# Mecanum-wheel camera rover

**Who and why**
- Our robotics group runs indoor visual-navigation experiments. We need a small mecanum-wheel rover with a pan-and-tilt camera.
- It streams pictures and takes commands over Wi-Fi.
- We assemble, repair and rewire the rovers ourselves, so any piece must be replaceable on its own.
- 20 rovers a year.

**Driving**
- Ahead, back and sideways without first turning the body.
- At least 0.4 m/s on a level floor, to the end of a charge.
- Climbs a 1 in 8 ramp, straight on.
- One hour of driving and streaming per charge.

**Camera**
- Lens at least 160 mm above the floor when looking level.
- At least 160° of pan and 160° of tilt.
- A 3 N push on the camera must neither tip the rover nor break anything.
- It carries no other payload.

**Size and surroundings**
- No more than 240 mm wide, 260 mm long and 215 mm high, with the camera in any position.
- No more than 1.5 kg.
- At least 12 mm clear under the body, for cables and door strips.
- Dry laboratory floors, rooms up to 35 °C.
- No wires outside that can snag.

**Must work with**
- Our chargers: 12.6 V, 2 A, for three lithium cells in series, with a 5.5 x 2.1 mm plug. Charging happens in the rover.
- One switch, reachable from outside, cuts every drive.

**Cost and making**
- Aim: €150 per rover for material and bought parts.
- The maker is a small 3D-printing shop with a bench lathe and drill.
- There is no budget for moulds. One technician assembles with hand tools.

---

**What the floor and the ramp ask**

I size everything at the 1.5 kg limit. On an uneven floor two diagonal wheels may carry it all, so one wheel sees 1.5 × 9.81 / 2 = 7.4 N. The ramp takes 1.5 × 9.81 × 0.124 = 1.8 N. The other load is 3 N on the camera.

The body is 63 mm high and centred on the axles, so it reaches 31.5 mm below them. An 80 mm wheel would leave 8.5 mm of clearance, which is too little. A 91.6 mm wheel leaves 45.8 − 31.5 = 14.3 mm.

The ramp then needs 1.8 × 0.0458 / 4 = 0.021 N m at each wheel. A 25 mm gear motor with a 35:1 gearbox is rated at 0.1 N m. It weighs 89 g with its shaft. A 37 mm motor weighs around 200 g, and four of them would break the mass limit.

The charger fixes three cells in series: 11.1 V nominal, about 9 V when empty. The cheap L298N bridges lose some 2 V. That leaves 170 × 7 / 12 = 99 rpm at the end of a charge, or 0.47 m/s before load. Better bridges would be faster, and must replace these if the loaded rover falls below 0.4 m/s.

**Keeping a mecanum wheel round**

Every gap between rollers shakes the picture. My roller is 38 mm long, 16 mm at the middle and 11 mm at the ends, under a 0.8 mm heat-shrink sleeve for grip. It lies at 45°, 37 mm from the wheel's axis. With eight rollers the wheel's radius halfway between two of them is 39.4 × cos 2.5° + 6.3 × 0.963 = 45.4 mm, a drop of 0.4 mm. Six of the same rollers would drop about 1.1 mm, so I take eight.

That makes 32 rollers. Two ball bearings in each would mean 64 bearings, a large bite out of €150. The printed rollers run directly on 2.5 mm stainless pins instead, in bores drilled to 2.8 mm. Each pin is held at both ends, 38.8 mm between faces. The full wheel load at its middle gives 7.4 × 38.8 / 4 / 1.53 = 47 MPa, which is modest against the 200 MPa or so at which stainless 304 yields. Its knurled end is pressed into a reamed lug of the front plate, and its plain end rests in a blind seat in the back plate. A punch hole behind the seat lets a worn roller be changed.

**Hanging the wheel on a 4 mm shaft**

An outer bearing would need a frame round each wheel. Without one, the wheel's middle hangs 28.5 mm from the motor's face. The shaft's flat begins 5 mm out. The 45° rollers push sideways as hard as the wheel drives, so at rated torque they add 100 N mm. Counting only a 3.5 mm round there, the stress is (7.4 × 23.5 + 100) / 4.2 = 65 MPa. I leave the outer bearing out for now. The notch where the flat begins raises this stress, which reverses at every turn, and the gearbox's bush carries the overhung load. The motor maker's limits for both must be obtained before release; if they are too low, the wheel needs its outer bearing after all.

A set screw threaded into plastic would creep loose. The printed connector therefore encloses a steel shaft collar, and the screw's force stays in steel. Its 14 mm hub centres the wheel, three studs drive it, and three M3 bolts hold it on. The studs have 0.4 mm of play a side so that any two prints go together.

The wheels are placed so that the top rollers form an X seen from above, which gives a lever of 156.5 mm for turning on the spot. With left and right wheels changed over they would form a diamond with a lever of only 14.5 mm. Roller drag can defeat that, and heading errors would be hard to correct.

**A body split along its length**

Each motor, with its tags and thermal switch, reaches from the side wall to about 1 mm from the centre plane, so 120 mm of body takes two end to end. With connectors and wheels the rover is 212 mm wide.

Moulds costing thousands would swamp a run of 20, so all the plastic pieces that aren't bought are printed. PLA softens near 60 °C, too close for a closed shell with warm motors and bridges in a 35 °C room. I use PETG.

A tub with a lid would put the motor seats on upright walls. I split the shell lengthwise instead and print each half on its side wall, so that the motor seats lie on the bed. Dowels and two M3 bolts join the halves. The grille, mast flange, switch plate and hatch also bridge the seam. The grille carries no air: warm air leaves by slots in the side walls and tail, and cool air enters by the hatch.

The cells lie in the belly, below axle height, since a pack on the deck would make the rover easier to tip. The bridges hang from the deck behind them, heat sinks outward.

**Raising and turning the camera**

With the pan servo in the shell, a tall mast would have to turn and would need a second bearing. I fix the mast and put the servo at its top. The arm's foot has a 28.8 mm journal with 0.2 mm of play a side. It rests on a 34 mm land, and a rim under the head's lip keeps it down. Knocks that would tip the arm go into these faces rather than into the servo's spline. The mast splits lengthwise, because it must close round both servo and rim.

A fork would hold the camera on both sides, but the camera with its case weighs only about 32 g by estimate. Even with its mass a full 21 mm off the axis, that is 0.032 × 9.81 × 0.021 = 0.007 N m, against 0.05 N m rated for a micro servo. A one-sided arm saves a second arm and a bearing.

Foam tape, squeezed by 0.3 mm, presses each servo against a hard seat, since printed pockets vary.

At 3 N on the case, the pan lever is at most 34 mm, with the camera tilted, and the tilt lever 23 mm: 0.10 and 0.07 N m, below the servos' 0.15 N m peak.

**Wires through a turning joint**

A slack loop outside would snag. The camera and tilt leads rise inside the mast, lie in a loose coil under the foot, and run through the hollow arm. The coil opens and closes over ±90° of pan.

Hand splices are hard to repair, so one junction board carries the fuse, the charging diode, the charger lockout, the 5 V converter and plugs. Of its plugs, only those with the same voltages on the same pins are alike. The charging socket and the switch share a plate on the tail. A motor stalls at about 1.1 A on a full pack, within a bridge's 2 A.

A rover that drives while on charge could pull its charger off a bench or stretch the lead across someone's path. The lockout is a transistor in the supply of both bridges. The charger's voltage holds it off, whatever the controller commands. The resistor and small diode at its gate aren't modelled.

The fuse guards against a short but may not trip on a jammed wheel, and the stalled motor then turns up to 1.06 × 10.6 = 11 W into heat inside the shell. A thermal switch is therefore glued to the end of each motor, in its red wire. It opens at 65 °C, give or take 5, while PETG softens near 80 °C.

**Order of building**

I assemble the wheels, gimbal and boards aside. Motors and boards go into the open shell halves, which are then bolted together. The gimbal drops into its socket and is screwed from below and through its flange. Plugs, pack and cells enter through the belly. Grille and hatch follow, and the wheels come last. For service, six screws open the hatch and three bolts free a wheel.

**Check against the brief**

- Size: met. 212 mm wide, 233.6 mm long, and 192 mm high with the camera's corner at its highest.
- Mass: to be weighed. The estimate is 1.35 kg, but with every piece printed solid it would pass 1.5 kg.
- Clearance: met, 13.9 mm with the wheels standing between two rollers.
- Lens height: met, 179 mm looking level.
- Pan and tilt: met, 180° each.
- Ahead and sideways: met by the wheel layout.
- Pictures and commands over Wi-Fi: not shown. The camera board and the controller have the radios, but their firmware has still to be written and tried.
- Speed: to be tested on the floor. Calculation gives 0.47 m/s before load at 9 V.
- Ramp: met for torque. The sleeves need a friction coefficient of about 0.18, to be tested.
- One hour: to be tested. At 15 W the pack gives 1.35 A, so 2 Ah cells would last about 1.5 h.
- 3 N push: no tipping, 3 × 192 = 576 N mm against 13.2 × 71 = 940 N mm with the mass near the middle. Strength of the servo gears is to be tested.
- Room at 35 °C: to be tested with the hatch closed, also while charging, when the warm fuse holds little more than the charger's 2 A.
- No outside wires, charger plug, single switch: met.
- Replaceable pieces: met. Most pieces are screwed or plugged. The motors, thermal switches, protection board, thermistor, cell holder, switch, charging socket and the junction board's own parts also need a soldering iron, and a roller pin a punch; a sleeve is cut off and a new one shrunk on.
- €150: not costed; the parts list and the printing must be priced before release. Printing, plain roller bearings, the overhung wheels and common modules serve it.
- Making: the shop can print the plastic pieces and turn the pins, and the technician's hand tools must include a soldering iron, a crimping tool and a hot-air gun. The junction board has to come from a circuit-board maker, and its tracks are still to be drawn.

There are no encoders. The lockout senses only a live charger. With one that is plugged in but off at the wall, the rover can still drive and drag the lead, so this case is missed. It needs a socket with a break contact and a fifth wire to the junction board, whose way past the pack has to be worked out before release; the model has neither.

Before release, the thermal switches must be tested with a wheel held fast at 35 °C, to show that they open in time. An hour's driving at 35 °C must also show that they stay closed, since some may open at 60 °C already, and that stops a wheel.

The controller's USB socket is reached only with the pack out, a nuisance for a group that changes firmware. New firmware therefore goes in over Wi-Fi, with the wheels off the floor, and every version must keep the part that allows this. Only the first load, done before assembly, and a failed one need the socket.

design.py (build123d, millimetres) builds the pieces and their assembly, and ends with product, the parts list, where each made piece names the folder of its shop programs. Its other words: bodies: what moves as one, the first standing still; joins: how the copies of a body hold; joints: a tree, each at 0 in the pose drawn; holds_by: the pair that keeps a setting, or hand, or load; rolls: how it runs on the floor; cables: drawn only; order: each copy with the way it comes from, and how far; show: about six seconds of the product at work; along: threaded on before the wire is fixed; in_place: wound, tied or threaded where it sits; yearly: how many are made in a year; spec: the ratings, loads, sizes and flows of such a product; drives: what moves each axis; tools: tool points with their payload. Part 1 of 3:

FILE: design.py
"""Mecanum wheel rover with a pan and tilt camera: printed shell, wheels and gimbal round bought motors, servos and modules."""

import functools
import math

from build123d import *


UP = (Align.CENTER, Align.CENTER, Align.MIN)
DOWN = (Align.CENTER, Align.CENTER, Align.MAX)
FIT = 0.2  # play a side between printed pieces
LEAD_IN = 0.4

# Fasteners
TAP_D, TAP_PILOT, TAP_CLEAR, TAP_HEAD_ROOM = 2.5, 2.0, 2.8, 5.2  # thread-forming screws for plastics
SMALL_TAP_D, SMALL_PILOT, SMALL_CLEAR, SMALL_HEAD_ROOM = 2.0, 1.6, 2.3, 4.2
BOARD_TAP_D, BOARD_TAP_L, BOARD_PILOT, BOARD_CLEAR, BOARD_DEPTH = 2.2, 6.5, 1.9, 2.4, 5.4  # boards and switch plate
BOSS_D = 6
M3_CLEAR, M3_HEAD_ROOM, M3_SINK = 3.4, 6.4, 6.8
NUT_AF, NUT_H, NUT_POCKET, NUT_POCKET_AF = 5.5, 4, 4.2, 5.8  # ISO 10511 M3, with a nylon insert
INSERT_D, INSERT_L = 4, 4
DOWEL_D, DOWEL_L, DOWEL_HOLE, DOWEL_DEPTH = 2, 6, 2.2, 3.2  # ISO 2338, shut in between two halves

# Rollers
ROLLERS = 8
ROLLER_ANGLE, ROLLER_PHASE = 45, -6  # to the axis; from the first bolt
ROLLER_CIRCLE = 37  # from the wheel's axis
ROLLER_L, ROLLER_D, ROLLER_END_D = 38, 16, 11
SLEEVE_T, SLEEVE_LIP = 0.8, 0.5
PIN_D, PIN_L, PIN_CHAMFER, PIN_KNURL = 2.5, 43.5, 0.3, 2.8
PIN_HOLE, PIN_SEAT, PUNCH_HOLE, PIN_FLOOR = 2.48, 2.8, 1.6, 0.8  # knurl in the front lug, blind seat in the back one
ROLLER_BORE = 2.8
AXLE_Z = ROLLER_CIRCLE + ROLLER_D / 2 + SLEEVE_T

# Wheel plates
WHEEL_W = 41
RIM_R, DRUM_R = 38.5, 27
TOOTH_WALL, TOOTH_ROUND = 1.6, 1.5
TOOTH_END = 20.6  # end wall, along the roller from its middle
TOOTH_SIDE = (7, 10)  # side wall from the roller's axis, at the end wall and at the middle
TOOTH_TIP = 6  # from the wheel's middle plane
NOTCH_R = (28.5, 32)  # floor of the outer notches, at the face and in the middle
LUG_D, ROLLER_END_PLAY = 6, 0.4
LUG_L = TOOTH_END + TOOTH_WALL - ROLLER_L / 2 - ROLLER_END_PLAY
WHEEL_WEB, DRUM_WALL = 2, 2
BACK_H, PEG_D, PEG_H = 18, 6.2, 5
BOLT_CIRCLE, COLUMN_D, WHEEL_BOLT_L = 21.5, 12, 35
PATTERN_FIT = 0.4  # play a side of the three pegs and the three studs; the hub centres the wheel
WINDOW_R, WINDOW_W, WINDOW_ARC = 17, 7, 50

# Connector between shaft and wheel
LOBE_R, CONNECTOR_T, CONNECTOR_L = 6.3, 3, 34
HUB_D, STUD_D, STUD_H, SHAFT_PLAY = 14, 9, 4, 0.1
SHAFT_COLLAR_D, SHAFT_COLLAR_L, SET_SCREW_L, SLOT_BEVEL = 9, 5, 5, 2.4  # a steel collar is shut in the hub
CONNECTOR_GAP = 2

# Shell; heights count from the axles
SHELL_L, SHELL_W, SHELL_H = 185, 120, 63
NOSE, SIDE, CREST = SHELL_L / 2, SHELL_W / 2, SHELL_H / 2
WALL, SIDE_WALL = 1.8, 2
WHEELBASE = 142
TRACK = SHELL_W + 2 * (CONNECTOR_GAP + CONNECTOR_T) + WHEEL_W
DISH, DISH_X, RIDGE_X = 5, 35, 50  # the middle lies deeper than the flanks
DECK, SIDE_EDGE, VALLEY_R = 19, 21.5, 16
DISH_BLEND, RIDGE_BLEND = 3, 1.5  # to each side of the edge
CHIN, LEDGE_Z, LEDGE, BROW = -18, 10, 1.5, 16  # the flanks' front face, from below
CREST_Y, CREST_W, CREST_BACK, SIDE_BACK = 73.5, 5, 12, 6
CHIN_ANGLE = 24
BELLY = -21
TAIL_KEEL_Y = 69
SEAM_BOLT_Y, SEAM_BOLT_Z, SEAM_LUG, SEAM_BOLT_L = 70, 19.5, 5.6, 10
SEAM_DOWELS = [(-62, 18), (62, 18)]
SIDE_VENTS, SIDE_VENT_L, SIDE_VENT_Z = 5, 36, -4  # opposite the heat sinks
TAIL_VENTS, TAIL_VENT, TAIL_VENT_PITCH, TAIL_VENT_AT = (2, 3), (17, 2), (19, 4.5), (30, 82)  # warm air leaves behind the rear crest

# Hatch in the belly
HATCH_L, HATCH_W, HATCH_H, HATCH_T = 168, 68, 3, 1.6
HATCH_Y = NOSE - HATCH_L / 2
HATCH_LEDGE, HATCH_EAR_D = 2.5, 8
HATCH_SCREW_X, HATCH_SCREW_YS = 28.5, (-65, 26, 86)
VENT_L, VENT_W, VENT_PITCH, VENTS, VENT_Y = 40, 2.5, 6, 8, 48
SCALLOP_W, SCALLOP_DEPTH, SCALLOP_Y = 18, 12, -31  # for a fingertip beside the left cell

# Grille
GRILLE_W, GRILLE_T, GRILLE_TOP_W = 60, 2, 32
GRILLE_RISE, GRILLE_RETURN, RETURN_T = 14.5, 13, 1.2  # along the upper and the lower slope
SLOT_L, SLOT_W, SLOT_PITCH, SLOTS, SLOT_Z = 54, 3, 5, 5, -2.5
GRILLE_SCREW_XS, GRILLE_SCREW_UP, GRILLE_SCREW_LOW = (-20, 20), 6.5, 9
TRIM_SCREW_D, TRIM_PILOT, TRIM_CLEAR, TRIM_SINK = 2.2, 1.9, 2.4, 0.6  # flat heads stand a little proud above, pan heads below

# Switch plate, on the tail and clear of the wheels, the switch's tabs between the rear motors
PLATE_L, PLATE_W, PLATE_T, PLATE_X, PLATE_Z = 36, 15, 2, 2.8, -9.5
PLATE_SCREW, ROCKER_AT, JACK_AT = 15.2, -5.3, 7.6
PLATE_WINDOW = (26, 12.6)

# Mast; heights count from the deck
PAN_Y = -15
MAST_L, MAST_WALL = 78, 2.2
MAST_BASE, MAST_TOP = (25, 42, 2), (24, 38, 4)  # width, depth, middle behind the pan axis
MAST_END = 16  # depth of its elliptical front and back
MAST_Y = PAN_Y + MAST_BASE[2]
HEAD_D, HEAD_H, HEAD_TAIL_W = 35, 15, 16
FOOT_Z, PAN_GAP = 60, 0.6
JOURNAL_D, JOURNAL_BORE, BEARING_L, LAND_D = 28.8, 26, 1.4, 34  # the foot's journal runs in the head and rests on its land
KEEPER_D, KEEPER_T = 31.2, 1.2  # a rim under the bearing keeps the foot down
HEAD_TOP = FOOT_Z - PAN_GAP
MAST_FOOT = FOOT_Z - MAST_L
HOLD_X, HOLD_Y, TAB_X, TAB_W, TAB_T = 7.5, -6, 4, 8, 3  # two screws draw the mast down on tabs of the shell
CABLE_DOOR, CABLE_DOOR_Y = (12, 9), 7  # on the right, toward the junction board
RISER, RISER_Y = (9.4, 9), 2.5  # the loom's way up beside the pan servo
MAST_SCREWS, MAST_SCREW_SEAT = [(-14.2, 50.3), (19.6, 55.8), (-14, -11)], 2.4
MAST_DOWELS = [(19.5, 20), (-14, 20)]
SEAM = 0.4
TAPE_T = 0.5
FLANGE_L, FLANGE_W, FLANGE_H = 60, 40, 5
FLANGE_SIDE, FLANGE_EDGE, FLANGE_BEVEL = 32, 1.6, 4
FLANGE_SCREWS, FLANGE_SEAT = (26, 42), 2

# Tilt arm; heights count from under its foot
FOOT_D, FOOT_H, ARM_WALL = 35, 9, 1.6
NECK_W, NECK_T, ELBOW_R = 10, 12, 11
RING_D, RING_W, RING_Z = 38, 14, 38.5
TILT_GAP, CASE_X = 0.8, -1.5
HOUSING_L, HOUSING_W, HOUSING_H, HOUSING_WALL = 18.5, 18, 35, 1.4
RING_MOUTH = 22
EAR_BLOCK, EAR_COVER, SEAT_RIB, SEAT_BACK = 6, 1, 4, 7  # the tilt servo's seat
HORN_BAR = 10  # of the foot, over the pan horn
ARM_LUG_D, ARM_LUG_T, ARM_LUG_BACK = 7.6, 2.4, 6.4
TOP_LUG, ELBOW_LUG, FOOT_SCREW = (-37.4, 61.4), (-36.6, 3.4), (13.4, 5.6)
ARM_DOWELS = [(7.5, 5.4), (-55.5, 24)]

# Camera case
CASE_W, CASE_D, CASE_H, CASE_R, CASE_WALL = 50, 20, 42, 4.5, 1.6
LENS_Z, WINDOW_D = 10.5, 14
LID_W, LID_H, LID_T = 47, 37, 2
LID_SCREWS = (39.5, 30.5)
HORN_PAD, RAIL_L = (6.5, 7, 25), 14
LOOM_Y, LOOM_Z, LOOM_SLOT = 6, 6.2, 4.4  # the lead leaves behind and above the axis, so it never swings onto the servo's gear boss
TILT_POSE = 8

# Gear motor, 25GA-370 with the long shaft
GEARBOX_D, GEARBOX_L, CAN_D, CAN_L = 25, 21, 24.4, 30.8
MOTOR_BOSS_D, MOTOR_BOSS_H, MOTOR_HOLES, MOTOR_THREAD = 7, 2.5, 17, 4
SHAFT_D, SHAFT_FLAT, SHAFT_L, FLAT_L = 4, 3.5, 25, 20
MOTOR_TAG, MOTOR_TAG_L = 8.5, 3
THERMAL_D, THERMAL_T, THERMAL_UP, THERMAL_LEAD = 9, 4, 7.8, 6.6  # thermal switch on the can's end, above the bearing; the red wire meets its upper lead
MOTOR_WALL, CRADLE_L = 3, 6
MOTOR_VOLTS, MOTOR_RPM, MOTOR_RATED, MOTOR_STALL = 12, 170, 0.1, 0.35
PACK_VOLTS, BRIDGE_DROP = 11.1, 2

# Micro servo, SG90
SERVO_L, SERVO_W, SERVO_EARS, SERVO_EAR_T, SERVO_HOLES = 22.8, 12.2, 32.3, 2.5, 27.8
SERVO_UP, SERVO_DOWN, SERVO_OFFSET = 6.8, 15.9, 5.3  # from under the ears; shaft from the case's middle
SERVO_COLLAR_D, SERVO_COLLAR_H, SERVO_GEAR_D, SERVO_LEAD_Z = 11.6, 4, 5.6, -11.9
SPLINE_D, SPLINE_ROOT, SPLINE_TEETH, SPLINE_H = 4.8, 4.3, 21, 3
HORN_REACH, HORN_T, HORN_HUB_D, HORN_TIP_D, HORN_WEB = 15, 1.5, 7.2, 3.8, 1.2
TILT_HORN_HOLES, PAN_HORN_HOLES = 17, 24
SERVO_TAPE, SERVO_TAPE_Z, TAPE_SQUEEZE = (20, 1, 8), 2.4, 0.3  # the halves press each servo through it against a hard seat
SPLINE_TOP = SERVO_UP + SERVO_COLLAR_H + SPLINE_H
HORN_TOP = SPLINE_TOP + HORN_WEB
PAN_HORN_Z, PAN_HORN_TURN = HORN_T + FIT, -45  # the horn's top in the foot; each arm half takes one of its screws
PAN_SERVO_Z = FOOT_Z + PAN_HORN_Z - HORN_TOP
COIL_FLOOR = PAN_SERVO_Z + SERVO_UP
RING_X = CASE_X - CASE_W / 2 - TILT_GAP
TILT_Z = RING_Z + SERVO_OFFSET
TILT_SERVO_X = CASE_X - CASE_W / 2 + HORN_T - HORN_TOP

# Modules and their places in the shell
PCB_T, POST_H = 1.6, 5
DRIVER, DRIVER_HOLES, DRIVER_AT = 43, 37, (28.5, 36.5, 12.6)  # L298N
SINK, TERMINAL_H, TERMINAL_W, TERMINAL_PITCH = (16, 23, 24), 9.4, 7.5, 5
CONTROLLER, CONTROLLER_HOLES, CONTROLLER_Y = (49, 26), (44, 21), -31  # NodeMCU
CONVERTER, CONVERTER_T, CONVERTER_PADS, CONVERTER_AT = (22, 17), 1.2, (18.6, 10.6), (-18, -6)  # MP1584EN, on the junction board
PROTECTION, FOAM_TAPE = (59, 20), (50, 15, 1)  # 3S 20 A; it has no holes and is taped to the holder's back
THERMISTOR, THERMISTOR_Y = (2, 6, 2), -22
CAMERA_PCB, HEADER_H = (27, 39.8, 1.2), 8.5  # ESP32-CAM
CAMERA_PCB_Y = CASE_D / 2 - LID_T - HEADER_H - CAMERA_PCB[2] - FIT / 2  # the lid traps it by its pin rows
CARD_CAGE, CAMERA_BLOCK, RADIO = (14.8, 14.5, 1.8), (8.5, 8.5, 4), (16, 18, 3)
HEADER_PITCH, HEADER_ROWS, HEADER_BASE, HEADER_PIN, HEADER_TAIL = 2.54, 22.86, 2.5, 0.64, 1.8
HOUSING_LONG, HOUSING_LOW, CAMERA_HEADER_Z = 14, 5, 6.5  # plugs for 2.54 mm headers

# Junction board on the right wall
JUNCTION, JUNCTION_Y, JUNCTION_CORNER = (72, 31), -19.5, 5  # its cut corners pass the driver's post
JUNCTION_HOLES, JUNCTION_HOLE, JUNCTION_POST = (66, 17), 2.5, 3
FUSE, FUSE_AT = (7.4, 5.1, 1.3), (-12.7, 5.9)
DIODE, DIODE_AT = (7.9, 5.9, 2.4), (-12.7, 12)
LOCKOUT, LOCKOUT_AT = (6.6, 10, 2.4), (-1.2, -9.8)  # a transistor in the supply of both bridges
# JST series: pitch, length beyond the end pins, width, height, height with the plug
JST = {"PH": (2, 3.9, 4.5, 6, 8), "XH": (2.5, 4.9, 5.75, 7, 9.8), "VH": (3.96, 5.84, 9.7, 9.7, 16.5)}
JST_WALL, JST_FLOOR, JST_GRIP = 0.8, 2, 0.04
JST_PIN_LINE = {"PH": 0.55, "XH": 0.525, "VH": 0.35}  # the pins stand off the header's middle
VH_PIN_HOLE, VH_PEG_HOLE, VH_PEG = 1.7, 1.45, (-1.5, 3.4)  # the peg's place counts from pin 1
# Reference, series, poles, place and turn on the board. Only sockets with the same voltages on the same pins are alike.
SOCKETS = {
    "pack": ("J1", "VH", 2, -24.2, 8.5, 180), "panel": ("J2", "VH", 4, -1.2, 5.2, 90),
    "left driver": ("J3", "XH", 2, 10, 8, 90), "right driver": ("J4", "XH", 2, 17.5, 8, 90), "controller": ("J5", "PH", 2, 25, 8, 90),
    "camera": ("J6", "PH", 4, 10, -10.5, 0), "pan": ("J7", "XH", 3, 23, -3.5, 0), "tilt": ("J8", "XH", 3, 10, -3.5, 0),
}

# Wiring
WIRE_D, PACK_WIRE_D, RIBBON_T, CAMERA_WIRE_D, BEND = 1.3, 1.5, 1.1, 0.8, 3.2  # bends in diameters
TIE_W, TIE_T, TIE_HEAD = 2.5, 1, 4.4
COIL_R, COIL_OPENS, COIL_TURN, COIL_STEP, COIL_LAYER = (6.7, 11.3), 190, 420, 30, 1.05  # the loom's coil under the foot: radii, degrees, between its layers

# Cell holder, 3 x 18650
HOLDER_L, HOLDER_W, HOLDER_H, HOLDER_WALL, HOLDER_PITCH, HOLDER_WAIST = 77, 61, 20, 1.5, 20, 7
HOLDER_HOLES, HOLDER_AT, HOLDER_SINK = [(14.5, -20), (-14.5, 20)], (0, -19.8, 0.8), 0.3  # its screws lie below the floor
CELL_D, CELL_L, CELL_ROOM = 18.4, 65, 18.6
LEAF_W, LEAF_T, LEAF_PRESS = 8, 0.4, 0.3

# Rocker switch and charging socket
ROCKER_RIM, ROCKER_CUT, ROCKER_DEPTH, ROCKER_TILT = (15, 10.5, 1.5), (13.5, 8.5), 10.5, 11
ROCKER_TABS, ROCKER_TAB_L = (0, 5), 6
JACK_D, JACK_NECK, JACK_L, JACK_TAG, JACK_NUT_AF, JACK_NUT_H = 8, 8, 13, 2.4, 10, 2


def at(origin, z_dir=(0, 0, 1), x_dir=None):
    """A place whose z points along z_dir."""
    return Location(Plane(origin, x_dir=x_dir, z_dir=z_dir))


def grid(width, length):
    return [(i * width / 2, j * length / 2) for i in (-1, 1) for j in (-1, 1)]


def turned(profile):
    """A solid of revolution about z from (radius, z) corners."""
    with BuildPart() as part:
        with BuildSketch(Plane.XZ):
            Polygon(*profile, align=None)
        revolve(axis=Axis.Z)
    return part.part


@functools.cache
def bore(d, depth, lead=LEAD_IN):
    """What a hole takes away below z = 0, with its lead-in."""
    return turned([(0, 0), (d / 2 + lead, 0), (d / 2, -lead), (d / 2, -depth), (0, -depth)])


def drill(places, d, depth, lead=LEAD_IN):
    with Locations(*places):
        add(bore(d, depth, lead), mode=Mode.SUBTRACT)


def inset(points, depth):
    """A clockwise outline, moved inward."""
    moved = []
    for before, here, after in zip([points[-1], *points], points, [*points[1:], points[0]]):
        a, b = (Vector(here) - Vector(before)).normalized(), (Vector(after) - Vector(here)).normalized()
        corner = Vector(here) + Vector(a.Y + b.Y, -a.X - b.X) * (depth / (1 + a.dot(b)))
        moved.append((corner.X, corner.Y))
    return moved


# ---------------------------------------------------------------- wheels
def roller_place(k, hand=1, phase=0):
    """Roller k of a wheel about z: z along the roller, x away from the wheel's axis."""
    slant = math.radians(ROLLER_ANGLE)
    return Rot(0, 0, hand * phase + k * 360 / ROLLERS) * at((ROLLER_CIRCLE, 0, 0), (0, hand * math.cos(slant), math.sin(slant)), (1, 0, 0))


def lug_places(hand=1, phase=0):
    return [roller_place(k, hand, phase) * Pos(0, 0, TOOTH_END + TOOTH_WALL) for k in range(ROLLERS)]


def barrel(extra=0.0, bore_d=0.0):
    """Half section of the barrel that keeps the wheel's outline round."""
    end, half = ROLLER_END_D / 2 + extra, ROLLER_L / 2
    with BuildSketch() as section:
        with BuildLine():
            ThreePointArc((end, -half), (ROLLER_D / 2 + extra, 0), (end, half))
            Polyline((end, half), (bore_d / 2, half), (bore_d / 2, -half), (end, -half))
        make_face()
    return section.sketch


def make_roller():
    with BuildPart() as roller:
        with BuildSketch(Plane.XZ):
            add(barrel(bore_d=ROLLER_BORE))
        revolve(axis=Axis.Z)
        chamfer(roller.edges().filter_by(GeomType.CIRCLE).filter_by(lambda e: e.radius < ROLLER_BORE), LEAD_IN)
    return roller.part


def make_sleeve():
    end, half = ROLLER_END_D / 2, ROLLER_L / 2
    with BuildPart() as sleeve:
        with BuildSketch(Plane.XZ):
            add(barrel(SLEEVE_T))
            add(barrel(), mode=Mode.SUBTRACT)
            for way in (1, -1):  # the tubing's ends curl over the barrel
                Polygon(*[(end, way * half), (end + SLEEVE_T, way * half), (end + SLEEVE_T / 2, way * (half + SLEEVE_LIP)), (end - SLEEVE_T / 2, way * (half + SLEEVE_LIP))][::way], align=None)
        revolve(axis=Axis.Z)
    return sleeve.part


def make_roller_pin():
    with BuildPart() as pin:
        Cylinder(PIN_D / 2, PIN_L)
        chamfer(pin.edges().filter_by(GeomType.CIRCLE), PIN_CHAMFER)
    return pin.part


def over_roller(k, outline, start, rounded=0.0):
    """A prism that rises outward from radius start; its outline lies along and across roller k, its second corner rounded."""
    place = Plane(roller_place(k))
    with BuildPart() as prism:
        with BuildSketch(Plane(place.x_dir * start, x_dir=place.z_dir, z_dir=place.x_dir)) as section:
            Polygon(*outline, align=None)
            if rounded:
                fillet(section.vertices().sort_by_distance(outline[1])[0], rounded)
        extrude(amount=AXLE_Z + 5 - start)
    return prism.part


@functools.cache
def toothed_plate():
    """The saw-tooth rim that both halves share; its flat face lies at z = WHEEL_W / 2."""
    face, (near, far) = WHEEL_W / 2, TOOTH_SIDE
    back, reach, lug = TOOTH_END + TOOTH_WALL, 2 * near + 2, LUG_D / 2
    side = lambda u, out=0.0: (u, far + (near - far) * u / TOOTH_END + out)
    pocket = over_roller(0, [(TOOTH_END, -reach), side(TOOTH_END), side(-near), (-near, -reach)], DRUM_R, TOOTH_ROUND)
    lugs = lug_places()
    with BuildPart() as notch:
        add(over_roller(0, [side(-near, TOOTH_WALL), side(back, TOOTH_WALL), (back, WHEEL_W), (-near, WHEEL_W)], DRUM_R / 2))
        add(over_roller(-1, [(back, -face), (WHEEL_W, -face), (WHEEL_W, face), (back, face)], DRUM_R / 2), mode=Mode.INTERSECT)
        add(turned([(0, 0), (NOTCH_R[1], 0), (NOTCH_R[0], face), (NOTCH_R[0], WHEEL_W), (0, WHEEL_W)]), mode=Mode.SUBTRACT)
    with BuildPart() as plate:
        with Locations((0, 0, face)):
            Cylinder(RIM_R, face - TOOTH_TIP, align=DOWN)
        with PolarLocations(0, ROLLERS):
            add(pocket, mode=Mode.SUBTRACT)
            add(notch.part, mode=Mode.SUBTRACT)
        tips = plate.edges().filter_by(GeomType.LINE).filter_by(lambda e: e.center().Z < TOOTH_TIP + 4 and math.hypot(e.center().X, e.center().Y) > DRUM_R + 4 and e.length > 5)
        fillet(tips.sort_by(Axis.Z)[:ROLLERS], TOOTH_ROUND)
        with BuildSketch(*lugs):  # the end walls rise to the lugs
            Polygon((-2 * lug, -near + 1), (-0.8, -near + 1), (lug - 0.4, -1.4), (lug / 2, lug - 0.4), (-2 * lug, near + 1), align=None)
        extrude(amount=-TOOTH_WALL)
        with Locations(*lugs):
            Cylinder(lug, LUG_L, align=DOWN)
    return plate.part


def wheel_half(joint, phase):
    """The rim on a hollow drum that ends at z = joint, with the hub's tube and three columns inside."""
    face = WHEEL_W / 2
    with BuildPart() as half:
        add(toothed_plate(), rotation=(0, 0, phase))
        with Locations((0, 0, joint)):
            Cylinder(DRUM_R - FIT, face - joint, align=UP)
        with BuildSketch(Plane.XY.offset(joint)):
            Circle(DRUM_R - DRUM_WALL)
            Circle(HUB_D / 2 + DRUM_WALL, mode=Mode.SUBTRACT)
            with PolarLocations(BOLT_CIRCLE, 3):
                Circle(COLUMN_D / 2, mode=Mode.SUBTRACT)
                Rectangle(BOLT_CIRCLE, TOOTH_WALL, align=(Align.MAX, Align.CENTER), mode=Mode.SUBTRACT)
        extrude(amount=face - WHEEL_WEB - joint, mode=Mode.SUBTRACT)
        drill([Pos(0, 0, face)], HUB_D + 2 * FIT, WHEEL_W, 0.8)
    return half.part


def bolt_places(z):
    return [Rot(0, 0, 120 * k) * Pos(BOLT_CIRCLE, 0, z) for k in range(3)]


WHEEL_JOINT = WHEEL_W / 2 - BACK_H
WHEEL_BOLT_SEAT = WHEEL_BOLT_L - WHEEL_W / 2 - CONNECTOR_T - 0.6


@functools.cache
def make_wheel_front_a():
    with BuildPart() as front:
        add(wheel_half(-WHEEL_JOINT, ROLLER_PHASE))
        drill(lug_places(1, ROLLER_PHASE), PIN_HOLE, LUG_L, PIN_CHAMFER)
        with Locations(*bolt_places(-WHEEL_JOINT)):  # pegs pilot and clock it in the back
            add(turned([(0, 0), (PEG_D / 2, 0), (PEG_D / 2, LEAD_IN - PEG_H), (PEG_D / 2 - LEAD_IN, -PEG_H), (0, -PEG_H)]))
        drill(bolt_places(WHEEL_W / 2), M3_HEAD_ROOM, WHEEL_W / 2 - WHEEL_BOLT_SEAT)
        drill(bolt_places(WHEEL_BOLT_SEAT), M3_CLEAR, WHEEL_W, 0.2)
        with BuildSketch(Plane.XY.offset(WHEEL_W / 2)):
            with PolarLocations(0, 3):
                SlotArc(Edge.make_circle(WINDOW_R, start_angle=60 - WINDOW_ARC / 2, end_angle=60 + WINDOW_ARC / 2), WINDOW_W)
        extrude(amount=-WHEEL_WEB, mode=Mode.SUBTRACT)
    return front.part


@functools.cache
def make_wheel_back_a():
    with BuildPart() as back:
        add(wheel_half(WHEEL_JOINT, -ROLLER_PHASE))
        lugs = lug_places(1, -ROLLER_PHASE)
        drill([lug * Pos(0, 0, -LUG_L) * Rot(180, 0, 0) for lug in lugs], PIN_SEAT, LUG_L - PIN_FLOOR, PIN_CHAMFER)
        with Locations(*lugs):  # a punch drives the pin out again
            Cylinder(PUNCH_HOLE / 2, LUG_L, align=DOWN, mode=Mode.SUBTRACT)
        drill(bolt_places(WHEEL_W / 2), STUD_D + 2 * PATTERN_FIT, STUD_H)  # the studs bottom, so the bolts clamp through solid plastic
        drill([p * Rot(180, 0, 0) for p in bolt_places(WHEEL_JOINT)], PEG_D + 2 * PATTERN_FIT, PEG_H + 2 * FIT)
        drill(bolt_places(WHEEL_W / 2), M3_CLEAR, WHEEL_W)
    return back.part


def make_wheel_front_b():
    with BuildPart() as front:
        add(mirror(make_wheel_front_a(), about=Plane.XZ, mode=Mode.PRIVATE))
    return front.part


def make_wheel_back_b():
    with BuildPart() as back:
        add(mirror(make_wheel_back_a(), about=Plane.XZ, mode=Mode.PRIVATE))
    return back.part


SHAFT_IN_HUB = SHAFT_L - MOTOR_WALL - CONNECTOR_GAP
SHAFT_COLLAR_AT = SHAFT_IN_HUB - SHAFT_COLLAR_L - FIT  # its slot ends with the bore, so the roof prints as a plain bridge
SET_SCREW_AT = SHAFT_COLLAR_AT + SHAFT_COLLAR_L / 2


def make_connector():
    with BuildPart() as connector:
        with BuildSketch():
            RegularPolygon(BOLT_CIRCLE, 3)
            offset(amount=LOBE_R)
        extrude(amount=CONNECTOR_T)
        Cylinder(HUB_D / 2, CONNECTOR_L, align=UP)
        chamfer(connector.edges().group_by(Axis.Z)[-1], 1)
        with Locations(*bolt_places(CONNECTOR_T)):  # studs drive the wheel
            add(turned([(0, 0), (STUD_D / 2, 0), (STUD_D / 2, STUD_H - LEAD_IN), (STUD_D / 2 - LEAD_IN, STUD_H), (0, STUD_H)]))
        drill(bolt_places(CONNECTOR_T + STUD_H), M3_CLEAR, CONNECTOR_L)
        with BuildSketch():
            with PolarLocations(BOLT_CIRCLE, 3):
                RegularPolygon(NUT_POCKET_AF / 2, 6, major_radius=False)
        extrude(amount=NUT_POCKET, mode=Mode.SUBTRACT)
        with BuildSketch():  # D bore for the motor's 4 mm shaft, which bottoms in it
            Circle(SHAFT_D / 2 + SHAFT_PLAY)
            with Locations((SHAFT_D / 2 - SHAFT_FLAT - SHAFT_PLAY, 0)):
                Rectangle(SHAFT_D, SHAFT_D, align=(Align.MAX, Align.CENTER), mode=Mode.SUBTRACT)
        extrude(amount=SHAFT_IN_HUB, mode=Mode.SUBTRACT)
        Cone(SHAFT_D / 2 + 0.6, SHAFT_D / 2 - 1, 1.6, align=UP, mode=Mode.SUBTRACT)
        with BuildSketch(Plane.XY.offset(SHAFT_COLLAR_AT)):  # the collar slides in from the side; the set screw's force stays in steel
            with Locations((HUB_D / 2, 0)):
                SlotCenterToCenter(HUB_D, SHAFT_COLLAR_D + FIT)
        extrude(amount=SHAFT_COLLAR_L + FIT, mode=Mode.SUBTRACT)
        with BuildSketch(Plane.XZ):  # the roof's edge runs straight from cheek to cheek, and leads the collar in
            with Locations((HUB_D / 2, SHAFT_IN_HUB)):
                Polygon((-SLOT_BEVEL, 0), (0, 0), (0, SLOT_BEVEL), align=None)
        extrude(amount=HUB_D, both=True, mode=Mode.SUBTRACT)
        drill([at((-HUB_D / 2, 0, SET_SCREW_AT), (-1, 0, 0))], M3_CLEAR, HUB_D / 2, 0.3)
    return connector.part


# ---------------------------------------------------------------- shell
BROW_ANGLE = math.degrees(math.atan2(CREST - BROW, NOSE - LEDGE - CREST_Y))
half_turn = lambda angle: math.tan(math.radians(angle / 2))


def side_profile(dish, deck, crest_back=CREST_BACK):
    """The shell seen from the side, clockwise from the chin; dish: how far it lies behind the flanks."""
    nose, top = NOSE - dish, CREST - dish
    chin = CHIN + dish * half_turn(90 - CHIN_ANGLE) * 0.8
    ledge, brow = LEDGE_Z - dish * half_turn(45), BROW - dish * half_turn(90 - BROW_ANGLE)
    crest = CREST_Y - dish * half_turn(BROW_ANGLE)
    valley = [(crest - CREST_W, top), (crest - CREST_W - crest_back, deck)]
    front = [(-nose, chin), (-nose, ledge), (LEDGE - nose, ledge + LEDGE), (LEDGE - nose, brow), (-crest, top), *[(-y, z) for y, z in valley]]
    tail = [(CREST_Y, top), (NOSE - LEDGE, BROW - dish), (NOSE - LEDGE, LEDGE_Z + LEDGE - dish), (NOSE, LEDGE_Z - dish), (NOSE, BELLY + 1), (TAIL_KEEL_Y, -CREST)]
    return [*front, *valley[::-1], *tail, ((chin + CREST) / math.tan(math.radians(CHIN_ANGLE)) - nose, -CREST)]


MIDDLE = side_profile(DISH, DECK)
FLANK = side_profile(0, DECK + DISH)
EDGE = side_profile(0, SIDE_EDGE, SIDE_BACK)


def between(a, b, share):
    """A station (x, outline) part of the way from a to b."""
    mix = lambda p, q: p + (q - p) * share
    return mix(a[0], b[0]), [tuple(map(mix, p, q)) for p, q in zip(a[1], b[1])]


def blend(before, here, after, reach):
    """Three stations that round off the edge at here."""
    start, end = (between(here, other, reach / abs(other[0] - here[0])) for other in (before, after))
    return [start, between(here, between(start, end, 0.5), 0.5), end]


@functools.cache
def hull(wall=0.0):
    """The right half's outer body, or with wall the room in it."""
    seam, dish, ridge, edge = (-wall, MIDDLE), (DISH_X, MIDDLE), (RIDGE_X, FLANK), (SIDE - (SIDE_WALL if wall else 0), EDGE)
    hollow, back = blend(seam, dish, ridge, DISH_BLEND), blend(dish, ridge, edge, RIDGE_BLEND)
    with BuildPart() as body:
        for stations in ([seam, hollow[0]], hollow, [hollow[-1], back[0]], back, [back[-1], edge]):
            for x, outline in stations:
                with BuildSketch(Plane.YZ.offset(x)) as section:
                    corners = inset(outline, wall)
                    Polygon(*corners[::-1], align=None)
                    fillet([section.vertices().sort_by_distance(corner)[0] for corner in corners[6:8]], VALLEY_R + wall)  # the crests flow into the deck
            loft(ruled=len(stations) == 2)
        with BuildSketch(Plane.XZ):  # the belly rises between two sills
            Polygon((-SIDE, BELLY + wall), (-SIDE, -SHELL_H), (RIDGE_X + 1 + wall / 3 + (SHELL_H - CREST + wall) * (RIDGE_X - DISH_X) / (CREST + BELLY), -SHELL_H), (DISH_X + 1 + wall / 3, BELLY + wall), align=None)
        extrude(amount=SHELL_L, both=True, mode=Mode.SUBTRACT)
    return body.part


def on_slope(corner, toward, along, x, lift=0.0):
    """A place on the middle's upper or lower front slope, z outward."""
    way = (Vector(0, *toward) - Vector(0, *corner)).normalized()
    out = Vector(0, -abs(way.Z), math.copysign(way.Y, way.Z))
    return at(Vector(x, *corner) + way * along + out * lift, out, (1, 0, 0))


def grille_screws(xs, lift=0.0):
    return [on_slope(*slope, x, lift) for slope in ((MIDDLE[3], MIDDLE[4], GRILLE_SCREW_UP), (MIDDLE[0], MIDDLE[-1], GRILLE_SCREW_LOW)) for x in xs]


def mast_section(width, depth, middle, grow=0.0):
    """Straight sides between an elliptical front and back."""
    half, straight = width / 2 + grow, depth / 2 - MAST_END
    with BuildSketch() as section:
        with Locations((0, middle)):
            Rectangle(2 * half, 2 * straight)
            with GridLocations(0, 2 * straight, 1, 2):
                Ellipse(half, MAST_END + grow)
    return section.sketch


def hatch_screws(z, sides=(-1, 1)):
    return [at((side * HATCH_SCREW_X, y, z), (0, 0, -1)) for side in sides for y in HATCH_SCREW_YS]


def hold_screw(side):
    return at((side * HOLD_X, PAN_Y + HOLD_Y, DECK + MAST_FOOT), (0, 0, -1))


def on_wall(side, y, post):
    """A board's underside on posts of a side wall, its parts facing inward."""
    return at((side * (SIDE - SIDE_WALL - post), y, 0), (-side, 0, 0), (0, 1, 0))


def on_holes(place, holes, z=0.0):
    return [place * Pos(x, y, z) for x, y in holes]


def driver_place(side):
    """Hanging under the deck, the heat sink outward."""
    return at((side * DRIVER_AT[0], *DRIVER_AT[1:]), (0, 0, -1), (side, 0, 0))


CONTROLLER_PLACE = on_wall(-1, CONTROLLER_Y, POST_H)
JUNCTION_PLACE = on_wall(1, JUNCTION_Y, JUNCTION_POST)
HOLDER_PLACE = at(HOLDER_AT, (0, 0, -1), (0, -1, 0))
PROTECTION_PLACE = Pos(0, HOLDER_AT[1] - HOLDER_L / 2 + PROTECTION[1] / 2, HOLDER_AT[2] + FOAM_TAPE[2])
PLATE_PLACE = at((PLATE_X, NOSE, PLATE_Z), (0, 1, 0), (1, 0, 0))
PLATE_HOLES = [(-PLATE_SCREW, 0), (PLATE_SCREW, 0)]
AXLES = [(-WHEELBASE / 2, 0), (WHEELBASE / 2, 0)]
SEAM_BOLTS = [(-SEAM_BOLT_Y, SEAM_BOLT_Z), (SEAM_BOLT_Y, SEAM_BOLT_Z)]


@functools.cache
def shell_half():
    """What both halves share, as the right one."""
    flange_screws = [Pos(FLANGE_SCREWS[0] / 2, MAST_Y + way * FLANGE_SCREWS[1] / 2, DECK) for way in (-1, 1)]
    ledge_z, opening = BELLY + HATCH_H, HATCH_W / 2 - HATCH_LEDGE
    with BuildPart() as room:
        add(hull(WALL))
        with BuildSketch(Plane.YZ.offset(SIDE)):  # pads and cradles for the gearboxes
            with Locations(*AXLES):
                Circle(GEARBOX_D / 2 + WALL)
        extrude(amount=-MOTOR_WALL - CRADLE_L, mode=Mode.SUBTRACT)
        with BuildSketch(Plane.YZ.offset(-WALL)):  # lugs on the seam
            for way in (-1, 1):
                with Locations((way * SEAM_BOLT_Y, SEAM_BOLT_Z - 4.5)):
                    Rectangle(22, CREST, align=(Align.CENTER, Align.MIN))
        extrude(amount=SEAM_LUG + WALL, mode=Mode.SUBTRACT)
        with BuildSketch(Plane.XY.offset(DECK + MAST_FOOT)):  # socket for the mast
            with Locations((0, PAN_Y)):
                add(mast_section(*MAST_BASE, FIT + WALL))
        extrude(amount=-MAST_FOOT, mode=Mode.SUBTRACT)
        with Locations(*flange_screws):
            Cylinder(BOSS_D / 2 + 0.5, 8, align=DOWN, mode=Mode.SUBTRACT)
        with Locations(*grille_screws(GRILLE_SCREW_XS[1:])):
            Cylinder(BOSS_D / 2, 6.2, align=DOWN, mode=Mode.SUBTRACT)
        with Locations((0, 0, ledge_z + WALL)):  # ledge for the hatch
            Box(HATCH_W + 2 * HATCH_LEDGE, SHELL_L, CREST, align=DOWN, mode=Mode.SUBTRACT)
        with Locations(*hatch_screws(ledge_z, [1])):
            Cylinder(HATCH_EAR_D / 2 - FIT, INSERT_L + 0.5, align=DOWN, mode=Mode.SUBTRACT)
    with BuildPart() as half:
        add(hull())
        add(room.part, mode=Mode.SUBTRACT)
        with Locations((0, HATCH_Y, ledge_z)):
            Box(HATCH_W + 2 * FIT, HATCH_L + 2 * FIT, HATCH_H + 1, align=DOWN, mode=Mode.SUBTRACT)
        with BuildSketch(Plane.XY.offset(ledge_z)):
            with Locations((0, HATCH_Y)):
                RectangleRounded(2 * opening, HATCH_L - 4 * HATCH_LEDGE, 3)
            with Locations(*[(HATCH_SCREW_X + HATCH_EAR_D / 2, y) for y in HATCH_SCREW_YS]):
                SlotOverall(2 * HATCH_EAR_D, HATCH_EAR_D, mode=Mode.SUBTRACT)
        extrude(amount=WALL, mode=Mode.SUBTRACT)
        drill(hatch_screws(ledge_z, [1]), INSERT_D, INSERT_L + 1, 0.3)
        with BuildSketch(Plane.XY.offset(DECK + MAST_FOOT)):
            with Locations((0, PAN_Y)):
                add(mast_section(*MAST_BASE, FIT))
        extrude(amount=-MAST_FOOT, mode=Mode.SUBTRACT)
        with BuildSketch(Plane.XY.offset(DECK + MAST_FOOT)):  # the tab that the mast stands on
            with Locations((0, PAN_Y)):
                add(mast_section(*MAST_BASE, WALL))
            with Locations((TAB_X, PAN_Y + HOLD_Y)):
                Rectangle(MAST_BASE[0], TAB_W, align=(Align.MIN, Align.CENTER), mode=Mode.INTERSECT)
        extrude(amount=TAB_T)
        drill([hold_screw(1)], TAP_CLEAR, TAB_T, (TAP_HEAD_ROOM - TAP_CLEAR) / 2)
        with BuildSketch(Plane.YZ.offset(SIDE)):
            with Locations((DRIVER_AT[1], SIDE_VENT_Z)), GridLocations(VENT_PITCH, 0, SIDE_VENTS, 1):
                SlotOverall(SIDE_VENT_L, VENT_W, rotation=90)
        extrude(amount=-SIDE_WALL, mode=Mode.SUBTRACT)
        with BuildSketch(Plane.XY.offset(CREST)):
            with Locations(TAIL_VENT_AT), GridLocations(*TAIL_VENT_PITCH, *TAIL_VENTS):
                SlotOverall(*TAIL_VENT)
        extrude(amount=LEDGE_Z - CREST, mode=Mode.SUBTRACT)
        drill(flange_screws, TAP_PILOT, 7.2, 0.3)
        drill(grille_screws(GRILLE_SCREW_XS[1:]), TRIM_PILOT, 6.6, 0.3)
        for y, z in AXLES:  # 25GA face: 7 mm boss, two M3 holes 17 apart
            drill([at((SIDE - MOTOR_WALL - CRADLE_L, y, z), (-1, 0, 0))], GEARBOX_D + 2 * FIT, CRADLE_L)
            drill([at((SIDE - MOTOR_WALL, y, z), (-1, 0, 0))], MOTOR_BOSS_D + 0.3, MOTOR_WALL, 0.3)
            drill([at((SIDE, y + way * MOTOR_HOLES / 2, z), (1, 0, 0)) for way in (-1, 1)], M3_CLEAR, MOTOR_WALL, (M3_SINK - M3_CLEAR) / 2)
        drill([at((0, y, z), (-1, 0, 0)) for y, z in SEAM_BOLTS], M3_CLEAR, SEAM_LUG)
        drill([at((0, y, z), (-1, 0, 0)) for y, z in SEAM_DOWELS], DOWEL_HOLE, DOWEL_DEPTH, 0.3)
    return half.part


def posts(places, height):
    """Screw posts below places, with their pilot holes."""
    with Locations(*places):
        Cylinder(BOSS_D / 2, height, align=DOWN)
    drill(places, BOARD_PILOT, BOARD_DEPTH, 0.3)


def own(side, places):
    return [place for place in places if place.position.X * side > 0]


def deck_posts(side):
    """The posts that hang from one half of the deck, and the ways to their screws."""
    driver, holder = on_holes(driver_place(side), grid(DRIVER_HOLES, DRIVER_HOLES)), own(side, on_holes(HOLDER_PLACE, HOLDER_HOLES))
    with BuildPart(mode=Mode.PRIVATE) as hanging:
        with Locations(*driver, *holder):
            Cylinder(BOSS_D / 2, CREST, align=DOWN)
        add(hull(WALL / 2) if side > 0 else hull(WALL / 2).mirror(Plane.YZ), mode=Mode.INTERSECT)
        drill(driver, BOARD_PILOT, BOARD_DEPTH, 0.3)
        drill(holder, TAP_PILOT, 8, 0.3)
    add(hanging.part)
    with Locations(*[(p.position.X, p.position.Y, BELLY) for p in driver if abs(p.position.X) > DISH_X]):
        Cylinder(BOSS_D / 2, CREST, align=DOWN, mode=Mode.SUBTRACT)


def plate_seat(side):
    """One half's share of the switch plate's window and posts."""
    posts(own(side, on_holes(PLATE_PLACE, PLATE_HOLES)), BOARD_DEPTH)
    with Locations(PLATE_PLACE):
        Box(*PLATE_WINDOW, BOARD_DEPTH, align=DOWN, mode=Mode.SUBTRACT)


def make_right_shell():
    with BuildPart() as shell:
        add(shell_half())
        deck_posts(1)
        plate_seat(1)
        with Locations(JUNCTION_PLACE), GridLocations(0, JUNCTION[1] - WALL, 1, 2):  # ribs under the board's edges take the push on its plugs
            Box(JUNCTION_HOLES[0] - 2 * BOSS_D, WALL, JUNCTION_POST, align=DOWN)
        posts(on_holes(JUNCTION_PLACE, grid(*JUNCTION_HOLES)), JUNCTION_POST + 1)
        with Locations((MAST_BASE[0] / 2, PAN_Y + CABLE_DOOR_Y, DECK + MAST_FOOT)):
            Box(MAST_END, *CABLE_DOOR, align=UP, mode=Mode.SUBTRACT)
        drill([at((SIDE, y, z), (1, 0, 0)) for y, z in SEAM_BOLTS], M3_HEAD_ROOM, SIDE_WALL + 1)
    return shell.part


def make_left_shell():
    with BuildPart() as shell:
        add(mirror(shell_half(), about=Plane.YZ, mode=Mode.PRIVATE))
        deck_posts(-1)
        plate_seat(-1)
        *screwed, pegged = on_holes(CONTROLLER_PLACE, grid(*CONTROLLER_HOLES))
        posts(screwed, POST_H + 1)
        with Locations(pegged):  # behind the mast's socket a peg takes the place of a screw
            Cylinder(BOSS_D / 2, POST_H + 1, align=DOWN)
            Cone(TAP_CLEAR / 2, TAP_D / 2 - FIT, 2 * PCB_T, align=UP)
        with BuildSketch(Plane.XY.offset(BELLY + HATCH_H + WALL)):
            with Locations((HATCH_LEDGE - HATCH_W / 2, SCALLOP_Y)):
                SlotOverall(2 * SCALLOP_DEPTH, SCALLOP_W)
        extrude(amount=-CREST, mode=Mode.SUBTRACT)
        drill([at((0, y, z), (1, 0, 0)) for y, z in SEAM_BOLTS], INSERT_D, SEAM_LUG, 0.3)
    return shell.part


def make_hatch():
    """Its outer face lies on z = 0."""
    screws = [at((p.position.X, p.position.Y - HATCH_Y, 0), (0, 0, -1)) for p in hatch_screws(0)]
    with BuildPart() as hatch:
        Box(HATCH_W, HATCH_L, HATCH_H, align=UP)
        chamfer(hatch.faces().sort_by(Axis.Z)[0].edges(), 0.5)
        with BuildSketch(Plane.XY.offset(HATCH_T)):
            RectangleRounded(HATCH_W - 2 * HATCH_LEDGE, HATCH_L - 4 * HATCH_LEDGE, 3)
            with Locations(*[(p.position.X, p.position.Y) for p in screws]):
                Circle(HATCH_EAR_D / 2 + 1, mode=Mode.SUBTRACT)
        extrude(amount=HATCH_H, mode=Mode.SUBTRACT)
        with BuildSketch():
            with Locations((0, VENT_Y - HATCH_Y)), GridLocations(0, VENT_PITCH, 1, VENTS):
                SlotOverall(VENT_L, VENT_W)
        extrude(amount=HATCH_T, mode=Mode.SUBTRACT)
        drill(screws, M3_CLEAR, HATCH_H, (M3_SINK - M3_CLEAR) / 2)
    return hatch.part


def make_grille():
    chin, brow = MIDDLE[0], MIDDLE[3]
    upper = lambda along, lift=0.0: on_slope(brow, MIDDLE[4], along, 0, lift)
    lower = lambda along, lift=0.0: on_slope(chin, MIDDLE[-1], along, 0, lift)
    yz = lambda place: (place.position.Y, place.position.Z)
    face = chin[0] - GRILLE_T
    top_corner = (face, upper(0, GRILLE_T).position.Z - (upper(0, GRILLE_T).position.Y - face) * math.tan(math.radians(BROW_ANGLE)))
    low_corner = (face, lower(0, RETURN_T).position.Z + (lower(0, RETURN_T).position.Y - face) * math.tan(math.radians(CHIN_ANGLE)))
    with BuildPart() as grille:
        with BuildSketch(Plane.YZ) as section:
            Polygon(yz(lower(GRILLE_RETURN)), *MIDDLE[:4], yz(upper(GRILLE_RISE)), yz(upper(GRILLE_RISE, GRILLE_T)), top_corner, low_corner, yz(lower(GRILLE_RETURN, RETURN_T)), align=None)
            fillet(section.vertices().group_by(Axis.X)[0], 3)
        extrude(amount=GRILLE_W / 2, both=True)
        with BuildSketch(Plane(upper(GRILLE_RISE))):  # the upper flap tapers
            wide, narrow, length = GRILLE_W / 2, GRILLE_TOP_W / 2, GRILLE_RISE + 0.5
            Rectangle(2 * GRILLE_W, 2 * length + 6)
            with BuildSketch(mode=Mode.SUBTRACT) as flap:
                Polygon((-wide, -2 * length), (wide, -2 * length), (wide, -length), (narrow, 0), (-narrow, 0), (-wide, -length), align=None)
                fillet(flap.vertices().filter_by(lambda v: v.Y > -1.5 * length), 4)
        extrude(amount=2 * GRILLE_T, both=True, mode=Mode.SUBTRACT)
        with BuildSketch(Plane.XZ.offset(-face)):
            with Locations((0, SLOT_Z)), GridLocations(0, SLOT_PITCH, 1, SLOTS):
                SlotOverall(SLOT_L, SLOT_W)
        extrude(amount=-2 * GRILLE_T, mode=Mode.SUBTRACT)
        drill(grille_screws(GRILLE_SCREW_XS, GRILLE_T)[:2], TRIM_CLEAR, GRILLE_T, TRIM_SINK)
        drill(grille_screws(GRILLE_SCREW_XS, RETURN_T)[2:], TRIM_CLEAR, RETURN_T, 0.2)
    return grille.part


def make_switch_plate():
    with BuildPart() as plate:
        with BuildSketch():
            RectangleRounded(PLATE_L, PLATE_W, 5)
            with Locations((ROCKER_AT, 0)):
                Rectangle(*ROCKER_CUT, mode=Mode.SUBTRACT)  # KCD11 cut-out
            with Locations((JACK_AT, 0)):
                Circle(JACK_D / 2 + FIT / 2, mode=Mode.SUBTRACT)  # M8 panel socket
            with Locations(*PLATE_HOLES):
                Circle(BOARD_CLEAR / 2, mode=Mode.SUBTRACT)
        extrude(amount=PLATE_T)
        chamfer(plate.faces().sort_by(Axis.Z)[-1].outer_wire().edges(), 0.3)
    return plate.part


def first_pin(name):
    """Where pin 1 of a socket stands on the junction board; x runs along its pins."""
    _, series, poles, x, y, turn = SOCKETS[name]
    return Location((x, y), turn) * Pos(-(poles - 1) * JST[series][0] / 2, JST_PIN_LINE[series])


def make_junction_board():
    with BuildPart() as board:
        with BuildSketch() as outline:
            Rectangle(*JUNCTION)
            chamfer(outline.vertices(), JUNCTION_CORNER)
            with Locations(*grid(*JUNCTION_HOLES)):
                Circle(JUNCTION_HOLE / 2, mode=Mode.SUBTRACT)
            for name in ("pack", "panel"):
                with Locations(*[first_pin(name) * Pos(k * JST["VH"][0], 0) for k in range(SOCKETS[name][2])]):
                    Circle(VH_PIN_HOLE / 2, mode=Mode.SUBTRACT)
                with Locations(first_pin(name) * Pos(*VH_PEG)):
                    Circle(VH_PEG_HOLE / 2, mode=Mode.SUBTRACT)
        extrude(amount=PCB_T)
    return board.part


# ---------------------------------------------------------------- gimbal
def flange_outline(less=0.0):
    x, y, tip = FLANGE_W / 2 - less, FLANGE_SIDE / 2 - less / 3, FLANGE_L / 2 - less
    with BuildSketch() as outline:
        with BuildLine():
            for way in (1, -1):
                ThreePointArc((way * x, way * y), (0, way * tip), (-way * x, way * y))
                Line((way * x, -y), (way * x, y))
        make_face()
        fillet(outline.vertices(), 6)
    return outline.sketch

def make_mast_flange():
    screws = grid(*FLANGE_SCREWS)
    with BuildPart() as flange:
        extrude(flange_outline(), FLANGE_EDGE)
        for z, less in ((FLANGE_EDGE, 0), (FLANGE_H, FLANGE_BEVEL)):
            with BuildSketch(Plane.XY.offset(z)):
                add(flange_outline(less))
        loft()
        extrude(mast_section(*MAST_BASE[:2], 0, FIT), FLANGE_H, mode=Mode.SUBTRACT)
        with Locations(*[(x, y, FLANGE_SEAT) for x, y in screws]):
            Cylinder(TAP_HEAD_ROOM / 2, FLANGE_H, align=UP, mode=Mode.SUBTRACT)
            Cylinder(TAP_CLEAR / 2, FLANGE_H, align=DOWN, mode=Mode.SUBTRACT)
    return flange.part


def head_outline(grow=0.0):
    """Round, with a tail that covers the pan servo's rear ear."""
    r, tail, small = HEAD_D / 2, MAST_TOP[1] / 2 + MAST_TOP[2], 3
    corner = Vector(HEAD_TAIL_W / 2 - small, tail - small)
    turn = math.atan2(corner.Y, corner.X) - math.acos((r - small) / corner.length)
    out = Vector(math.cos(turn), math.sin(turn))
    a, b = out * (r + grow), corner + out * (small + grow)
    with BuildSketch() as outline:
        with BuildLine():
            ThreePointArc((0, -r - grow), (r + grow, 0), a)
            Line(a, b)
            RadiusArc(b, (corner.X, tail + grow), -small - grow)
            Line((corner.X, tail + grow), (0, tail + grow))
            mirror(about=Plane.YZ)
        make_face()
    return outline.sketch


def servo_pocket(taped):
    """The room for an SG90's case and ears, in its own frame: hard against one side, with the squeezed tape on the other."""
    tape = SERVO_TAPE[1] - TAPE_SQUEEZE
    with BuildPart() as pocket:
        with Locations((-SERVO_OFFSET, taped * tape / 2, -FIT)):
            with Locations((0, 0, -SERVO_DOWN)):
                Box(SERVO_L + 2.5 * FIT, SERVO_W + tape, SERVO_DOWN + SERVO_UP + 2 * FIT, align=UP)
            Box(SERVO_EARS + 2 * FIT, SERVO_W + tape, SERVO_EAR_T + 2 * FIT, align=UP)
    return pocket.part


PAN_SERVO, PAN_TAPED = at((0, 0, PAN_SERVO_Z), (0, 0, 1), (0, -1, 0)), -1
TILT_SERVO, TILT_TAPED = at((TILT_SERVO_X, 0, TILT_Z), (1, 0, 0), (0, 0, 1)), 1
PAN_HORN = Pos(0, 0, PAN_HORN_Z - HORN_TOP) * Rot(0, 0, PAN_HORN_TURN)


def mast_stem(grow=0.0):
    """Straight in shell and flange, tapering above them."""
    with BuildPart() as stem:
        with BuildSketch(Plane.XY.offset(MAST_FOOT)):
            add(mast_section(*MAST_BASE, grow))
        extrude(amount=FLANGE_H - MAST_FOOT)
        for z, section in ((FLANGE_H, MAST_BASE), (HEAD_TOP - HEAD_H, MAST_TOP)):
            with BuildSketch(Plane.XY.offset(z)):
                add(mast_section(*section, grow))
        loft()
    return stem.part


@functools.cache
def mast():
    """Both halves as one, about the pan axis; z = 0 is the deck."""
    neck = HEAD_TOP - HEAD_H
    with BuildPart() as room:
        add(mast_stem(-MAST_WALL))
        with Locations(*[at((0, y, z), (1, 0, 0)) for y, z in (MAST_SCREWS[-1], *MAST_DOWELS)]):
            Cylinder(BOSS_D / 2 + 0.4, MAST_BASE[0], mode=Mode.SUBTRACT)
        with Locations(*[(side * HOLD_X, HOLD_Y, MAST_FOOT) for side in (-1, 1)]):
            Cylinder(BOSS_D / 2 + FIT, TAB_T + 7, align=UP, mode=Mode.SUBTRACT)
    with BuildPart() as tube:
        add(mast_stem())
        add(room.part, mode=Mode.SUBTRACT)
        for side in (-1, 1):  # notches stand on the shell's tabs
            with Locations(Pos(side * (TAB_X - FIT + MAST_BASE[0] / 2), HOLD_Y, MAST_FOOT)):
                Box(MAST_BASE[0], TAB_W + 2 * FIT, TAB_T, align=UP, mode=Mode.SUBTRACT)
            drill([at((side * HOLD_X, HOLD_Y, MAST_FOOT + TAB_T), (0, 0, -1))], TAP_PILOT, 5.8, 0.3)
        with Locations((MAST_BASE[0] / 2, CABLE_DOOR_Y, MAST_FOOT)):
            Box(MAST_END, *CABLE_DOOR, align=UP, mode=Mode.SUBTRACT)
        front = lambda section, z: (section[2] - section[1] / 2, z)
        with BuildSketch(Plane.YZ):  # the seam stands open a little
            edge = [front(MAST_BASE, FLANGE_H), front(MAST_TOP, neck)]
            Polygon(*[(y + SEAM, z) for y, z in edge], *[(y - 1, z) for y, z in edge[::-1]], align=None)
        extrude(amount=SEAM, both=True, mode=Mode.SUBTRACT)
    with BuildPart() as whole:
        with BuildSketch(Plane.XY.offset(neck)):
            add(head_outline())
        extrude(amount=HEAD_H)
        with Locations((0, 0, HEAD_TOP)):
            Cylinder(LAND_D / 2, PAN_GAP, align=UP)
        drill([Pos(0, 0, FOOT_Z)], JOURNAL_D + 2 * FIT, BEARING_L, 0.3)
        with Locations((0, 0, COIL_FLOOR)):  # room for the foot's keeper and the loom's coil
            Cylinder(KEEPER_D / 2 + FIT, FOOT_Z - BEARING_L - COIL_FLOOR, align=UP, mode=Mode.SUBTRACT)
        with BuildSketch(Plane.XY.offset(neck)):
            with Locations((0, RISER_Y)):
                RectangleRounded(*RISER, 1, align=(Align.MIN, Align.CENTER))
        extrude(amount=COIL_FLOOR - neck, mode=Mode.SUBTRACT)
        add(tube.part)
        with Locations(PAN_SERVO):
            add(servo_pocket(PAN_TAPED), mode=Mode.SUBTRACT)
    return whole.part


def make_right_mast_half():
    with BuildPart() as half:
        add(mast())
        split(bisect_by=Plane.YZ, keep=Keep.TOP)
        with Locations(*[at((MAST_SCREW_SEAT, y, z), (1, 0, 0)) for y, z in MAST_SCREWS]):
            Cylinder(SMALL_HEAD_ROOM / 2, HEAD_D, align=UP, mode=Mode.SUBTRACT)
            Cylinder(SMALL_CLEAR / 2, MAST_SCREW_SEAT, align=DOWN, mode=Mode.SUBTRACT)
        drill([at((0, y, z), (-1, 0, 0)) for y, z in MAST_DOWELS], DOWEL_HOLE, DOWEL_DEPTH, 0.3)
    return half.part


def make_left_mast_half():
    with BuildPart() as half:
        add(mast())
        split(bisect_by=Plane.YZ, keep=Keep.BOTTOM)
        drill([at((0, y, z), (1, 0, 0)) for y, z in MAST_SCREWS], SMALL_PILOT, 6.2, 0.2)
        drill([at((0, y, z), (1, 0, 0)) for y, z in MAST_DOWELS], DOWEL_HOLE, DOWEL_DEPTH, 0.3)
    return half.part


def make_collar():
    with BuildPart() as collar:
        with BuildSketch():
            add(head_outline(TAPE_T))
            add(head_outline(), mode=Mode.SUBTRACT)
        extrude(amount=HEAD_H)
    return collar.part


def horn_outline(grow=0.0):
    with BuildSketch() as outline:
        Circle(HORN_HUB_D / 2 + grow)
        root, tip, end = HORN_HUB_D / 2 - 0.6 + grow, HORN_TIP_D / 2 + grow, HORN_REACH - HORN_TIP_D / 2
        Polygon((-end, -tip), (0, -root), (end, -tip), (end, tip), (0, root), (-end, tip), align=None)
        with GridLocations(2 * end, 0, 2, 1):
            Circle(tip)
    return outline.sketch


def neck_outline(less=0.0):
    """The bent neck from foot to ring, seen from the front."""
    outer, start = RING_X - RING_W, -JOURNAL_BORE / 2 + (2 if less else 0)
    inner, top = outer + NECK_W, RING_Z - RING_D / 2 + 4
    with BuildSketch() as outline:
        Polygon((start, less), (start, FOOT_H - less), (inner - less, FOOT_H - less), (inner - less, top), (outer + less, top), (outer + less, less), align=None)
        fillet(outline.vertices().sort_by_distance((inner, FOOT_H))[0], ELBOW_R + less)
        fillet(outline.vertices().sort_by_distance((outer, 0))[0], ELBOW_R + FOOT_H - less)
    return outline.sketch


def pan_horn_screws(z):
    return [Rot(0, 0, PAN_HORN_TURN) * at((way * PAN_HORN_HOLES / 2, 0, z), (0, 0, -1)) for way in (-1, 1)]
